Hand-over note: tube gel insert, after the visit to the protein laboratory

They run first-dimension protein gels in upright glass tubes and want to do it in the slab-gel tank they already own. They need an insert that hangs in that tank, holds the tubes between an upper and a lower buffer, and brings current to both. We expect to sell 300 a year.

**Their ware**
- Tubes: glass, 1.4 mm outside, 75 mm long.
- Reservoirs, one per tube: silicone, cup 8 mm across and 8 high, neck 4.5 mm across and 6 long.
- Tank mouth: 124 x 90 mm, 100 deep. Flat rim, 10 wide; at the middle of each end it carries a rib 13 wide and 6 high, starting 4 mm outside the mouth.
- Lower buffer stands 30 mm below the rim.
- Lid: two 4 mm sockets, 116 mm apart and 19 deep, mouths 30 mm above the rim.

**Needs**
- At least 14 gels a run, with 3 mm between reservoirs for forceps.
- Seating a reservoir takes 15 N at most.
- 60 ml of upper buffer covers every reservoir by 1 mm; no drop lost in 30 minutes.
- Sideways distance to each electrode equal within 2 mm for all gels.
- 1,000 V, 5 mA. Lifting the lid cuts both poles. Tank and lid give the enclosure that IEC 61010-1 asks for.
- Plugs enter the sockets by 12 mm or more; 25 N at most presses the lid on. A crooked lid pushes a plug sideways with 30 N.
- It stands on the bench for loading, tube ends 5 mm clear.
- 350 g at most, dry.
- Dye and bubbles must be visible; polarity must be marked.
- 4 to 50 °C, dilute alkali above, dilute acid below. Washed with detergent and dilute bleach, never autoclaved.

**Money:** works cost 120 dollars, tooling included and paid back in the first year.

**Our shop:** lathes, mills, routers, laser, sheet-metal brakes, ovens, 3D printers and a bonding and wiring bench. Outside suppliers do mouldings, castings, rubber, glass, springs, connectors and precious-metal wire.

---

**What the tank, tubes and lid settle**

The tubes are 75 mm long and open into the upper bath at the top. If their tops are level with the chamber floor's upper face at 82 mm above the feet, their lower ends hang at 7 mm, which clears the bench by more than the 5 mm asked.

The loads are small: 15 N on a reservoir, 25 N on the lid, and 30 N sideways near the tip of a plug. The last is the worst, because of its lever. The harder demands are a dry seam, an even field, and acrylic or similar that stays clear in alkali and bleach.

**Two rows, with the electrodes between them**

One row of 14 reservoirs with 3 mm gaps needs 14 x 8 + 13 x 3 = 151 mm, and the tank mouth is 124. Three rows cannot all be equally far from one wire. Two rows can, so I use two rows of eight at 11.5 mm pitch, 34.5 mm apart. That gives 16 places, 3.5 mm between cups, and one wire per bath, 17.25 mm from each row.

**A frame of cemented sheet**

An injection mould for a frame of this size might cost 30,000 dollars. Over the first 300 pieces that is 100 dollars each, out of 120. Milled sheet needs only a jig.

The material is clear cast acrylic. Polycarbonate is tougher, but alkali attacks it. Acrylic cements well and shows the dye. Alcohol crazes it and autoclaving warps it, but this laboratory washes with neither.

Two end plates, 76 x 102 x 6 mm, are both legs and chamber ends. Between them go a floor, two side walls, a guide plate and two electrode bars, all 104 mm long, so one length setting serves six pieces.

**Keeping 60 ml in and the reservoirs covered**

The chamber is 104 x 64 mm inside and 14 deep. The upper bar occupies 12 mm of the width from 6 mm above the floor. With 16 reservoirs, which displace 4.5 ml, 60 ml stands about 10.5 mm deep. That covers the 8 mm cups by 2.5 mm and leaves 3.5 mm under the walls' top. With hardly any reservoirs fitted the cover is still 1.7 mm.

The side walls end at 96 mm and the end plates at 102. An overfull bath spills over the walls before it reaches the cathode lead's hole, whose lower edge is at 97.1.

**Ports that seal, and holes that steady the glass**

Each port is reamed to 4 mm. The silicone between glass and port goes from (4.5 - 1.4)/2 = 1.55 mm to 1.3 mm, a squeeze of 16%, which both seals and holds the tube. I estimate 12 N to seat it, to be tested.

A soft neck 6 mm long cannot keep a 75 mm tube upright. The guide plate, with its top 35 mm below the floor's underside, has a 1.6 mm hole under each port. Its 3.2 mm countersink catches a tip that is 0.9 mm off.

**Where the wires run**

Both electrodes are 0.25 mm platinum. Wire of 0.5 mm would take four times the platinum for no gain at 5 mA: the thin wire has about half an ohm, so it drops a few millivolts.

The anode lies on top of the lower bar, 22 mm above the tube ends, so its bubbles rise away from them. The cathode cannot lie on top of its bar, because 94 mm is above the bath's level of 92.5. It hangs 3 mm under the bar, clear of gas that gathers there. The anode's lead climbs the outside of its end plate in a PTFE sleeve, so that it does not skew the field.

**Plugs on a seam**

The sockets put the plugs 116 mm apart, which is exactly over the outer faces of the end plates. A 6 mm plate cannot hold a nut there. Plates 12 mm thick would add 2 x 76 x 102 x 6 mm³, or 111 g, and bring the insert to about 380 g. Instead, a block 30 x 15.5 x 6 mm is cemented outside each plate. A 9.5 mm well is then drilled on the seam, which leaves 1.25 mm of acrylic on each side.

A thread tapped in acrylic, across a cemented seam, would carry both the plug and the contact pressure. I avoid it: the plug's collar clamps on a brass 6-32 nut, to which the wire is soldered, and clear epoxy locks the nut in its well. At 0.3 N m the clamp force is about 0.3/(0.2 x 0.0035) = 430 N, so the collar tips over its rim only at 430 x 3.2 = 1,380 N mm. The crooked lid gives 30 x 28.2 = 850 N mm. The 3.6 mm shank then sees about 170 MPa at its foot, which hard brass takes.

**Hanging on the rim**

The blocks' undersides lie at rim height, but they overlap the rim by only 2 mm, and the insert can shift 1.5 mm. Two lugs on each block reach 5 mm further, so at least 5.5 mm always bears. The 15 mm gap between the lugs straddles the 13 mm rib.

**Making and buying**

All the clear acrylic pieces are milled from cast sheet, with square edges where they are cemented. Laser-cut edges craze in solvent cement, so the laser is not used for them. The long pieces are annealed together in one warm-air batch, since separate heats would eat the cost aim. The blocks come from 12 mm sheet with their lugs milled on. The red and black polarity discs are turned from coloured rod.

Plugs, nuts, platinum wire and sleeve are bought in stock sizes.

**Order of assembly**

1. Solder each wire to its nut and tighten the plug on it. Wax the plug, so that it can be unscrewed after potting.
2. Cement each block to its end plate, then drill the pair as one.
3. Stand both bars on the cathode end in a jig. Fit that terminal, thread its wire while the bar is open all round, and pot the well.
4. Cement the side walls to the floor. Add this chamber, the guide plate and the anode end, with both legs on a flat table. Add the discs.
5. Fit the anode terminal, draw its wire through both end plates with a hollow needle, and pot.

**Check against the brief**

- Gels: met, 16, with 3.5 mm between reservoirs.
- Seating force: to be tested; estimate 12 N against 15.
- Upper buffer: met, 1.7 mm of cover at worst against 1. Leak-tightness: to be tested on every piece.
- Even field: not shown. Play in the 1.6 mm holes moves a wire by up to 0.68 mm and a tube's end by 0.16 mm, so the two sides differ by up to 1.7 mm of the 2 allowed, even with straight wires and true seams. That leaves about 0.15 mm for a bowed wire or an offset plate, so before release the wires need narrower holes or a jig that centres them.
- 1,000 V: to be tested; the sleeve is rated for just that. 5 mA: met.
- Both poles cut by lifting the lid: missed, because nothing holds the insert down. The plugs grip the lid with about 14 N and the filled insert weighs about 3 N, so it can come up with the lid still connected. Before release, each end needs a catch that locks the insert to the tank against that pull and keeps the lid from going on while it is open. Its shape has to be worked out on the laboratory's own tank, because neither the rim's thickness, under which it could hook, nor the room inside the lid is known. The model does not have these catches yet.
- Socket engagement: met, 13.5 mm against 12.
- Lid force: to be tested; 20 leaves x 2.4 N x 0.3 gives about 14 N.
- Crooked lid: to be tested, because the moment ends in the resin; the plug itself holds by the working above.
- Tank fit: met, with 1.25 mm free at the tighter end.
- Bench clearance: met, 7 mm.
- Mass: met, 275 g against 350.
- Visibility and marking: met; the frame is clear, with a red disc at the anode end and a black one at the cathode end.
- Temperature and washing: met for the wetted acrylic, PTFE and platinum; the epoxy and the gilt plugs are to be tested in bleach.
- Cost: not costed; shop hours, bought parts and the jig have to be priced against the 120 dollars before release. Sheet work without moulds, the batch anneal and the thin platinum serve it.

I accept some weak spots. The discs only mark polarity; nothing stops a reversed insert. Tube tips must be aimed at the guide holes by eye. Pulling a tube takes about 9 N, more than the insert's weight, so the other hand must hold the frame. At 75 ml the bath is within 2 mm of the brim, so it should be filled in the tank and lifted level. The plugs can be renewed; the potted wires cannot.

design.py (build123d, millimetres) builds the pieces and their assembly, and ends with product, the parts list, where each made piece names the folder of its shop programs. Its other words: bodies: what moves as one, the first standing still; joins: how the copies of a body hold; joints: a tree, each at 0 in the pose drawn; after: joints that move first; holds_by: the pair that keeps a setting, or hand, or load; loose: taken away before the rest moves; flexible: thin and springy; stops: copies that meet at the end of a range; order: each copy with the way it comes from, and how far; show: about six seconds of the product at work; along: threaded on before the wire is fixed; tube: a soft hose that may be pinched shut; prop: only held or worked on; part_of: the larger machine; in_place: wound, tied or threaded where it sits; carries: the load of its use; yearly: how many are made in a year; spec: the ratings, loads, sizes and flows of such a product; harnesses: wires and cables with their ends, holds and runs, cut to length.

FILE: design.py
"""Tube gel electrophoresis insert: a cemented acrylic frame for 16 capillaries, with two platinum electrodes."""
from math import cos, radians, sin

from build123d import *


# Frame; the height of a plate or bar is that of its underside above the feet
SHEET = 6
WIDTH, HEIGHT, SPAN = 76, 102, 104
END_Y = SPAN / 2 + SHEET  # outer face of an end plate, and the axis of its plug
EDGE_BREAK = 0.3
FLOOR_Z, FLOOR_W = 76, WIDTH - 2 * SHEET
WALL_H = 20
GUIDE_Z = 35
BAR_W, UPPER_BAR_Z, LOWER_BAR_Z = 12, 88, 23
DISC_D, DISC_FACE_D, DISC_T = 12, 11, 2.5
DISC_X, DISC_Z = 26, 85.5

# Tube places: the ports take soft sample reservoirs or stoppers, the guide holes glass capillaries
PER_ROW, TUBE_PITCH, ROW_GAP = 8, 11.5, 34.5
PORT_D, PORT_MOUTH, PORT_CONE = 4, 5.5, 90
GUIDE_D, GUIDE_MOUTH, GUIDE_CONE = 1.6, 3.2, 60
TUBE_PLACES = [(p.position.X, p.position.Y) for p in GridLocations(ROW_GAP, TUBE_PITCH, 2, PER_ROW)]

# The user's gel tube in one port: a glass capillary that hangs in the neck of a silicone sample reservoir
PORT = (*TUBE_PLACES[-4], FLOOR_Z + SHEET)
CAPILLARY_D, CAPILLARY_BORE, CAPILLARY_L = 1.4, 1, 75
SEAL_D, SEAL_L, SEAL_LEAD = 4.5, 6, 0.5  # the neck, before the port squeezes it
SEAL_GRIP = 0.05  # on the glass
CUP_D, CUP_H, CUP_BORE, CUP_DEPTH = 8, 8, 5, 6

# Plug blocks; their lugs rest on the tank's rim
BLOCK_W, BLOCK_H = 30, 15.5
LUG_W, LUG_H, LUG_L = 7.5, 8, 5

# Terminal: the plug is screwed down on a nut, which carries the wire and is potted in a well
WELL_D, WELL_DEPTH = 9.5, 5.5
PILOT_D, PILOT_DEPTH = 3.6, 13.5  # centres the stud
STUD_D, STUD_PITCH = 3.5, 25.4 / 32  # 6-32 UNC
NUT_AF, NUT_H, NUT_MOUTH = 7.9, 2.8, 4.3  # ASME B18.6.3 machine screw nut
POTTING_H = 4  # clear resin over the nut and the lead's hole
WELL_Z = HEIGHT - WELL_DEPTH
PLUG_Z = WELL_Z + NUT_H

# Banana plug for a 4 mm socket; heights from the collar's underside
STUD_L, STUD_CHAMFER = 8, 0.5
RUN_OUT = 0.4  # of the rolled thread, within the nut's mouth
COLLAR_D, COLLAR_H, COLLAR_CHAMFER = 6.4, 2, 0.3
STEP_D, STEP_TOP = 5.2, 2.7
SHANK_D, SHANK_TOP = 3.6, 16.2
NECK_D, NECK_L = 3.1, 12  # diameter under the cage
NECK_TOP = SHANK_TOP + NECK_L
TIP_H = 2.5
TIP_TOP = NECK_TOP + TIP_H
SLOT_W, SLOT_DEPTH = 1, 1.2
CAGE_D, CAGE_BULGE, CAGE_L = 3.4, 4.5, 11.7
LEAVES, LEAF_W, LEAF_L = 10, 0.85, 8.5
CAGE_T, SEAM = 0.15, 0.3

# Electrodes
WIRE_D, WIRE_BEND = 0.25, 0.5
WIRE_TAIL = 3  # bent over and cemented
LEAD_HOLE = 1.6
BAR_HOLE_Y = 49
SLEEVE_R, SLEEVE_ANGLE = 4.3, 30  # about the plug's axis: the anode lead's hole lies beside a flat of the nut
SLEEVE_X, SLEEVE_OUT = SLEEVE_R * cos(radians(SLEEVE_ANGLE)), SLEEVE_R * sin(radians(SLEEVE_ANGLE))
SLEEVE_Y = -END_Y - SLEEVE_OUT
ANODE_Z = LOWER_BAR_Z + SHEET + WIRE_D / 2
ANODE_HOLE_Z = LOWER_BAR_Z + SHEET + LEAD_HOLE / 2
CATHODE_DROP = 3  # under its bar, clear of the gas that gathers there
SOLDER_Z = WELL_Z + NUT_H / 2  # where each lead leaves its nut

ON_BASE = (Align.CENTER, Align.CENTER, Align.MIN)
FROM_TOP_EDGE = (Align.CENTER, Align.MAX, Align.MIN)


# End plates and blocks: origin on the plug's axis at the top edge, y up, z outward.
def plug_seat():
    """Well and pilot hole, drilled on the seam once the block is cemented to its plate."""
    with BuildPart() as seat:
        with Locations(Plane.XZ):
            Cylinder(WELL_D / 2, WELL_DEPTH, align=ON_BASE)
            Cylinder(PILOT_D / 2, PILOT_DEPTH, align=ON_BASE)
    return seat.part


def make_anode_end_plate():
    with BuildPart() as plate:
        with Locations((0, 0, -SHEET)):
            Box(WIDTH, HEIGHT, SHEET, align=FROM_TOP_EDGE)
        chamfer(plate.edges().group_by(Axis.Z)[-1].sort_by(Axis.Y)[:-1], EDGE_BREAK)
        with Locations((0, ANODE_HOLE_Z - HEIGHT)):
            Hole(LEAD_HOLE / 2)
        add(plug_seat(), mode=Mode.SUBTRACT)
    return plate.part


def make_cathode_end_plate():
    """Its lead enters the chamber above the side walls, where no buffer stands."""
    with BuildPart() as plate:
        add(make_anode_end_plate())
        with Locations((0, SOLDER_Z - HEIGHT)):
            Hole(LEAD_HOLE / 2)
    return plate.part


def make_cathode_block():
    with BuildPart() as block:
        Box(BLOCK_W, BLOCK_H, SHEET, align=FROM_TOP_EDGE)
        with Locations((0, LUG_H - BLOCK_H, SHEET)), GridLocations(BLOCK_W - LUG_W, 0, 2, 1):
            Box(LUG_W, LUG_H, LUG_L, align=FROM_TOP_EDGE)
        add(plug_seat(), mode=Mode.SUBTRACT)
    return block.part


def make_anode_block():
    """Its lead goes down outside the chamber."""
    with BuildPart() as block:
        add(make_cathode_block())
        with Locations(Plane.XZ * Pos(SLEEVE_X, SLEEVE_OUT)):
            Hole(LEAD_HOLE / 2)
    return block.part


def make_side_wall():
    with BuildPart() as wall:
        Box(WALL_H, SPAN, SHEET, align=ON_BASE)
        chamfer(wall.edges().filter_by(Axis.Y).group_by(Axis.Z)[-1], EDGE_BREAK)
    return wall.part


def tube_plate(width, bore, mouth, cone):
    with BuildPart() as plate:
        Box(width, SPAN, SHEET, align=ON_BASE)
        with Locations((0, 0, SHEET)), Locations(*TUBE_PLACES):
            CounterSinkHole(bore / 2, mouth / 2, counter_sink_angle=cone)
    return plate.part


def make_chamber_floor():
    return tube_plate(FLOOR_W, PORT_D, PORT_MOUTH, PORT_CONE)


def make_guide_plate():
    return tube_plate(WIDTH, GUIDE_D, GUIDE_MOUTH, GUIDE_CONE)


def make_lower_bar():
    with BuildPart() as bar:
        Box(BAR_W, SPAN, SHEET, align=ON_BASE)
    return bar.part


def make_upper_bar():
    with BuildPart() as bar:
        add(make_lower_bar())
        with GridLocations(0, 2 * BAR_HOLE_Y, 1, 2):
            Hole(LEAD_HOLE / 2)
    return bar.part


def make_disc():
    with BuildPart() as disc:
        Cone(DISC_D / 2, DISC_FACE_D / 2, DISC_T, align=ON_BASE)
    return disc.part


def make_nut():
    with BuildPart() as nut:
        with BuildSketch():
            RegularPolygon(NUT_AF / 2, 6, major_radius=False)
        extrude(amount=NUT_H)
        with Locations((0, 0, NUT_H)):
            CounterSinkHole(STUD_D / 2, NUT_MOUTH / 2, counter_sink_angle=90)
    return nut.part


def make_potting():
    """Keys the nut by its flats, holds it down, and keeps buffer off the solder and the thread."""
    with BuildPart() as resin:
        Cylinder(WELL_D / 2, POTTING_H, align=ON_BASE)
        Hole(COLLAR_D / 2)
        add(make_nut(), mode=Mode.SUBTRACT)
    return resin.part


def make_plug_body():
    r = SHANK_D / 2
    with BuildPart() as plug:
        with BuildSketch(Plane.XZ):
            with BuildLine():
                Polyline((0, TIP_TOP), (0, -STUD_L), (STUD_D / 2, -STUD_L), (STUD_D / 2, 0),
                         (COLLAR_D / 2, 0), (COLLAR_D / 2, COLLAR_H), (STEP_D / 2, COLLAR_H),
                         (STEP_D / 2, STEP_TOP), (r, STEP_TOP), (r, SHANK_TOP),
                         (NECK_D / 2, SHANK_TOP), (NECK_D / 2, NECK_TOP), (r, NECK_TOP), (r, TIP_TOP - r))
                RadiusArc((r, TIP_TOP - r), (0, TIP_TOP), -r)
            make_face()
        revolve(axis=Axis.Z)
        for z, size in ((-STUD_L, STUD_CHAMFER), (COLLAR_H, COLLAR_CHAMFER), (STEP_TOP, COLLAR_CHAMFER)):
            rims = plug.edges().filter_by(GeomType.CIRCLE).filter_by_position(Axis.Z, z - 0.01, z + 0.01)
            chamfer(rims.sort_by(SortBy.RADIUS)[-1], size)
        with Locations((0, 0, TIP_TOP - SLOT_DEPTH)):  # screwdriver slot
            Box(SHANK_D, SLOT_W, TIP_H, align=ON_BASE, mode=Mode.SUBTRACT)
    return plug.part


def make_contact_cage():
    """Bowed leaves between two open bands; a 4 mm socket presses each leaf in by 0.25, and so the bands onto the neck."""
    r, band = CAGE_D / 2, (CAGE_L - LEAF_L) / 2
    with BuildPart() as cage:
        with BuildSketch(Plane.XZ):
            with BuildLine():
                for end, root in ((0, band), (CAGE_L, CAGE_L - band)):
                    Polyline((r, root), (r, end), (r - CAGE_T, end), (r - CAGE_T, root))
                for inset in (0, CAGE_T):
                    ThreePointArc((r - inset, band), (CAGE_BULGE / 2 - inset, CAGE_L / 2), (r - inset, CAGE_L - band))
            make_face()
        revolve(axis=Axis.Z)
        with BuildSketch(Plane.XY.offset(band)):  # slits
            Circle(CAGE_D)
            with PolarLocations(0, LEAVES, 180 / LEAVES):
                Rectangle(CAGE_BULGE, LEAF_W, align=(Align.MIN, Align.CENTER), mode=Mode.SUBTRACT)
        extrude(amount=LEAF_L, mode=Mode.SUBTRACT)
        Box(CAGE_D, SEAM, CAGE_L, align=(Align.MIN, Align.CENTER, Align.MIN), mode=Mode.SUBTRACT)
    return cage.part


def wire(*corners):
    """Platinum wire through corners (y, z) in the middle plane."""
    with BuildPart() as part:
        with BuildLine(Plane.YZ) as path:
            FilletPolyline(*corners, radius=WIRE_BEND)
        with BuildSketch(path.wire() ^ 0):
            Circle(WIRE_D / 2)
        sweep()
    return part.part


def make_anode_wire():
    """Lies on the lower bar, passes the far end plate and is bent down outside it."""
    y = END_Y + WIRE_D
    return wire((-SPAN / 2, ANODE_HOLE_Z - ANODE_Z), (-BAR_HOLE_Y, 0), (y, 0), (y, -WIRE_TAIL))


def make_cathode_wire():
    """Hangs free under the upper bar, rises through its near hole and is bent back on top."""
    y, z = LEAD_HOLE / 2 - WIRE_D - BAR_HOLE_Y, SHEET + WIRE_D / 2
    return wire((BAR_HOLE_Y, 0), (BAR_HOLE_Y, -CATHODE_DROP), (y, -CATHODE_DROP), (y, z), (y + WIRE_TAIL, z))


def make_sample_reservoir():
    """Origin on the cup's underside, which seats on the chamber floor."""
    with BuildPart() as reservoir:
        with Locations((0, 0, -SEAL_L)):
            Cylinder(SEAL_D / 2, SEAL_L, align=ON_BASE)
        chamfer(reservoir.edges().sort_by(Axis.Z)[0], SEAL_LEAD)
        Cylinder(CUP_D / 2, CUP_H, align=ON_BASE)
        with Locations((0, 0, CUP_H)):
            CounterBoreHole((CAPILLARY_D - SEAL_GRIP) / 2, CUP_BORE / 2, CUP_DEPTH)
    return reservoir.part


def make_capillary():
    with BuildPart() as glass:
        Cylinder(CAPILLARY_D / 2, CAPILLARY_L, align=ON_BASE)
        Hole(CAPILLARY_BORE / 2)
    return glass.part


if __name__ == "__main__":
    wall, disc, nut, potting = make_side_wall(), make_disc(), make_nut(), make_potting()
    plug, cage = make_plug_body(), make_contact_cage()
    near = Location((0, -END_Y, HEIGHT), (90, 0, 0))
    far = Rot(0, 0, 180) * near
    wells = [Location((0, y, WELL_Z)) for y in (-END_Y, END_Y)]
    plugs = [Location((0, -END_Y, PLUG_Z), 50), Location((0, END_Y, PLUG_Z), 90)]
    assembly = Compound(children=[
        near * make_anode_end_plate(),  # Anode end plate-1
        far * make_cathode_end_plate(),  # Cathode end plate-1
        near * make_anode_block(),  # Anode block-1
        far * make_cathode_block(),  # Cathode block-1
        Location((0, 0, FLOOR_Z)) * make_chamber_floor(),  # Chamber floor-1
        *[Location((s * FLOOR_W / 2, 0, FLOOR_Z + WALL_H / 2), (0, s * 90, 0)) * wall for s in (-1, 1)],  # Side wall
        Location((0, 0, GUIDE_Z)) * make_guide_plate(),  # Guide plate-1
        Location((0, 0, UPPER_BAR_Z)) * make_upper_bar(),  # Upper bar-1
        Location((0, 0, LOWER_BAR_Z)) * make_lower_bar(),  # Lower bar-1
        Location((DISC_X, -END_Y, DISC_Z), (90, 0, 0)) * disc,  # Red disc-1
        Location((DISC_X, END_Y, DISC_Z), (-90, 0, 0)) * disc,  # Black disc-1
        *[place * nut for place in wells],  # Nut
        *[place * potting for place in wells],  # Potting
        *[place * plug for place in plugs],  # Plug body
        *[place * Pos(0, 0, SHANK_TOP) * cage for place in plugs],  # Contact cage
        Location((0, 0, ANODE_Z)) * make_anode_wire(),  # Anode wire-1
        Location((0, 0, UPPER_BAR_Z)) * make_cathode_wire(),  # Cathode wire-1
        Location(PORT) * make_sample_reservoir(),  # Sample reservoir-1
        Location(PORT) * Pos(0, 0, -CAPILLARY_L) * make_capillary(),  # Capillary-1
    ])

CLEAR = {"material": "acrylic", "finish": "clear"}
THREAD = {"d": STUD_D, "pitch": STUD_PITCH}
PLUG = {"bought": "4 mm banana plug for electrophoresis cells, long shank, 6-32 stud, 7 N", "finish": "gold"}
PLATINUM = {"bought": "platinum electrode wire 0.25 mm", "material": "platinum", "finish": "stainless steel"}
# Electrode and lead are one length of wire, with one PTFE sleeve over the lead; listed apart
LEAD = "AWG30 platinum PTFE white 1000 V"
ENDS = ["Anode end plate-1", "Cathode end plate-1"]
BLOCKS = ["Anode block-1", "Cathode block-1"]
DISCS = ["Red disc-1", "Black disc-1"]
CAGES = ["Contact cage-1", "Contact cage-2"]
BETWEEN_ENDS = ["Chamber floor-1", "Side wall-1", "Side wall-2", "Guide plate-1", "Upper bar-1", "Lower bar-1"]
GEL_TUBE = ["Sample reservoir-1", "Capillary-1"]
SEAL = ["Sample reservoir-1", "Chamber floor-1"]
CUP = [*PORT[:2], PORT[2] + CUP_H / 2]
GRIP = [WIDTH / 2, 0, FLOOR_Z + WALL_H / 2]
CONTACT = [0, -END_Y, PLUG_Z + SHANK_TOP + CAGE_L / 2]

product = {
    "name": "Tube gel electrophoresis insert",
    "yearly": 300,
    "part_of": "electrophoresis cell, whose tank and safety lid shut it in",  # without them, live wires and plugs can be touched
    "pieces": {
        "Anode end plate": {"folder": "anode_end_plate", **CLEAR},
        "Cathode end plate": {"folder": "cathode_end_plate", **CLEAR},
        "Anode block": {"folder": "anode_block", **CLEAR},
        "Cathode block": {"folder": "cathode_block", **CLEAR},
        "Chamber floor": {"folder": "chamber_floor", **CLEAR},
        "Side wall": {"folder": "side_wall", **CLEAR},
        "Guide plate": {"folder": "guide_plate", **CLEAR},
        "Upper bar": {"folder": "upper_bar", **CLEAR},
        "Lower bar": {"folder": "lower_bar", **CLEAR},
        "Red disc": {"folder": "disc", "material": "acrylic", "finish": "#c0201a plastic"},
        "Black disc": {"folder": "disc", "material": "acrylic", "finish": "black plastic"},
        "Potting": {"folder": "potting", "material": "cast epoxy", "finish": "clear"},
        "Plug body": {**PLUG, "material": "brass",
                      "threads": [{"male": True, **THREAD, "from": [0, 0, -RUN_OUT], "to": [0, 0, -STUD_L]}]},
        "Contact cage": {**PLUG, "material": "beryllium copper", "flexible": True},
        "Nut": {"bought": "hexagon nut 6-32, nickel-plated brass", "material": "brass", "finish": "nickel",
                "threads": [{"male": False, **THREAD, "from": [0, 0, 0], "to": [0, 0, NUT_H - RUN_OUT]}]},
        "Anode wire": PLATINUM,
        "Cathode wire": PLATINUM,
        "Sample reservoir": {"bought": "tube gel sample reservoir, silicone, neck 1.4 x 4.5", "material": "silicone",
                             "finish": "clear", "prop": True},
        "Capillary": {"bought": "glass capillary 1 x 1.4 x 75", "material": "borosilicate glass 3.3", "finish": "clear", "prop": True},
    },
    "bodies": {"frame": [], "gel tube": GEL_TUBE},
    "joints": [{"name": "tube", "type": "slide", "on": "frame", "moves": "gel tube", "at": PORT, "axis": [0, 0, 1],
                "range": [0, CAPILLARY_L], "loose": True, "holds_by": SEAL}],
    "stops": [{"joint": "tube", "at": 0, "between": SEAL}],
    "joins": [
        # Solvent cement; a jig sets the heights and clamps each seam shut
        *[[piece, end, "glue"] for piece in BETWEEN_ENDS for end in ENDS],
        *[[piece, end, "glue"] for pieces in (BLOCKS, DISCS) for piece, end in zip(pieces, ENDS)],
        ["Side wall-1", "Chamber floor-1", "glue"], ["Side wall-2", "Chamber floor-1", "glue"],
        # Only the wires' tails are held, in a drop of cement that dries to plain acrylic
        ["Anode wire-1", "Cathode end plate-1", "glue"], ["Cathode wire-1", "Upper bar-1", "glue"],
        # The plugs are waxed before potting, so that they can be unscrewed and renewed
        *[[f"Potting-{n}", piece, "glue"] for n, end, block in zip((1, 2), ENDS, BLOCKS) for piece in (end, block, f"Nut-{n}")],
        [*GEL_TUBE, "press"],
    ],
    # Each lead is soldered along a flat of its nut on the bench, and threaded from the well onward
    "harnesses": [
        {"name": "Anode lead", "after": "Anode wire-1",
         "ends": {"nut": {"on": "Nut-1", "by": "solder", "at": [SLEEVE_X, SLEEVE_Y, SOLDER_Z], "out": [0, 0, -1], "after": "Nut-1"},
                  "wire": {"on": "Anode wire-1", "by": "lead", "at": [0, -SPAN / 2, ANODE_HOLE_Z], "out": [0, -1, 0]}},
         "holds": {"relief": {"by": "glue", "on": "Anode end plate-1", "at": [0, 1 - END_Y, ANODE_HOLE_Z], "along": [0, 1, 0]}},
         "runs": [{"via": ["nut", 69, [SLEEVE_X, SLEEVE_Y, HEIGHT - BLOCK_H], [0, -END_Y - LEAD_HOLE, ANODE_HOLE_Z], "relief", 4, "wire"],
                   "cover": "white sleeve", "dressed": True}],
         "wires": [["ANODE", "nut.1", "wire.1", LEAD, 0.005]]},
        {"name": "Cathode lead", "after": "Cathode wire-1",
         "ends": {"nut": {"on": "Nut-2", "by": "solder", "at": [0, END_Y - NUT_AF / 2, SOLDER_Z], "out": [0, -1, 0], "after": "Nut-2"},
                  "wire": {"on": "Cathode wire-1", "by": "lead", "at": [0, BAR_HOLE_Y, UPPER_BAR_Z], "out": [0, 0, 1]}},
         "runs": [["nut", 13, "wire"]],
         "wires": [["CATHODE", "nut.1", "wire.1", LEAD, 0.005]]},
    ],
    "order": [
        # Each plug is tightened on its nut to 0.3 N m
        *[{"group": f"terminal {n}", "steps": [
            {"put": [f"Nut-{n}"]},
            {"put": [f"Plug body-{n}", f"Contact cage-{n}"], "from": [0, 0, 1], "travel": 20}]} for n in (1, 2)],
        # Each block is clamped face to face on its plate, and the two are then drilled as one
        *[{"group": f"{pole} end", "steps": [
            {"put": [f"{pole} end plate-1"]},
            {"put": [f"{pole} block-1"], "from": [0, side, 0], "travel": 20}]} for pole, side in (("Anode", -1), ("Cathode", 1))],
        {"put": ["@Cathode end"]},
        {"put": ["Upper bar-1", "Lower bar-1"], "from": [0, -1, 0], "travel": 30},  # held upright in the jig until set
        {"put": ["@terminal 2"], "from": [0, 0, 1], "travel": 20},
        {"put": ["Cathode wire-1"], "in_place": "threaded"},  # while its bar is open on all sides
        {"put": ["Potting-2"], "in_place": "poured"},
        {"group": "chamber", "steps": [
            {"put": ["Chamber floor-1"]},
            {"put": ["Side wall-1"], "from": [-1, 0, 0], "travel": 20},
            {"put": ["Side wall-2"], "from": [1, 0, 0], "travel": 20}]},
        {"put": ["@chamber"], "from": [0, -1, 0], "travel": 120},
        {"put": ["Guide plate-1"], "from": [0, -1, 0], "travel": 120},
        {"put": ["@Anode end"], "from": [0, -1, 0], "travel": 30},
        {"put": ["Red disc-1"], "from": [0, -1, 0], "travel": 20},
        {"put": ["Black disc-1"], "from": [0, 1, 0], "travel": 20},
        {"put": ["@terminal 1"], "from": [0, 0, 1], "travel": 20},
        {"put": ["Anode wire-1"], "in_place": "threaded"},  # from outside, by a hollow needle through both plates' holes
        {"put": ["Potting-1"], "in_place": "poured"},
        # The user pushes the reservoir onto the capillary, wets its neck and seats it
        {"group": "gel tube", "steps": [
            {"put": ["Capillary-1"]},
            {"put": ["Sample reservoir-1"], "from": [0, 0, 1], "travel": 20}]},
        {"put": ["@gel tube"], "from": [0, 0, 1], "travel": 100},
    ],
    "show": [{"move": {"tube": CAPILLARY_L}, "seconds": 3}, {"move": {"tube": 0}, "seconds": 3}],
    "carries": [{"on": ["Chamber floor-1"], "newtons": 15}, {"on": ["Plug body-1", "Plug body-2"], "newtons": 30}],
    "spec": {
        "size": [2 * (END_Y + SHEET + LUG_L), WIDTH, PLUG_Z + TIP_TOP], "grams": 275,
        "volts": 1000, "watts": 5, "range_c": [4, 50],
        "mates": [["Contact cage-1", "4 mm plug"]],
        "wetted": [*ENDS, *BETWEEN_ENDS, "Anode wire-1", "Cathode wire-1"],
        "meets": ["water", "bleach", "20 mM sodium hydroxide", "10 mM phosphoric acid"],
        "loads": [{"on": "Plug body-1", "newtons": 30, "way": [0, -1, 0], "at": [0, -END_Y, PLUG_Z + NECK_TOP]}],  # a skewed lid
        # Lid forces are for both plugs: 20 leaves at 2.4 N, friction 0.3.
        "acts": [
            {"act": "seat tube and reservoir in port", "joint": "tube", "from": CAPILLARY_L, "to": 0, "grip": SEAL[0], "at": CUP,
             "hold": ENDS[0], "by": [SEAL], "curve": [[CAPILLARY_L, 0], [5, 0], [4.5, 2], [0.2, 10], [0, 12]], "source": "worked"},
            {"act": "lift and lower into tank", "mate": "buffer tank", "grip": "Side wall-2", "at": GRIP,
             "by": ["weight"], "curve": [[0, 0], [1, 2.7], [90, 2.7]], "source": "worked"},
            {"act": "press lid on plugs", "mate": "4 mm socket", "grip": "Contact cage-1", "at": CONTACT,
             "hold": ENDS[0], "by": CAGES, "curve": [[0, 0], [5.5, 0], [8, 16], [9, 14], [14, 14]], "source": "worked"},
            {"act": "pull lid off plugs", "mate": "4 mm socket", "grip": "Contact cage-1", "at": CONTACT,
             "hold": ENDS[0], "by": CAGES, "curve": [[0, 0], [0.3, 15], [5, 14], [9, 0], [14, 0]], "source": "worked"},
            {"act": "lift out and pour", "mate": "buffer 75 ml", "grip": "Side wall-2", "at": GRIP,  # degrees, N mm
             "by": ["weight"], "curve": [[0, 0], [30, 35], [60, 60], [90, 70], [110, 65]], "source": "worked"},
            {"act": "pull tube and reservoir from port", "joint": "tube", "from": 0, "to": CAPILLARY_L, "grip": SEAL[0], "at": CUP,
             "hold": ENDS[0], "by": [SEAL], "curve": [[0, 0], [0.5, 9], [4, 2], [5, 0], [CAPILLARY_L, 0]], "source": "worked"},
        ],
    },
}
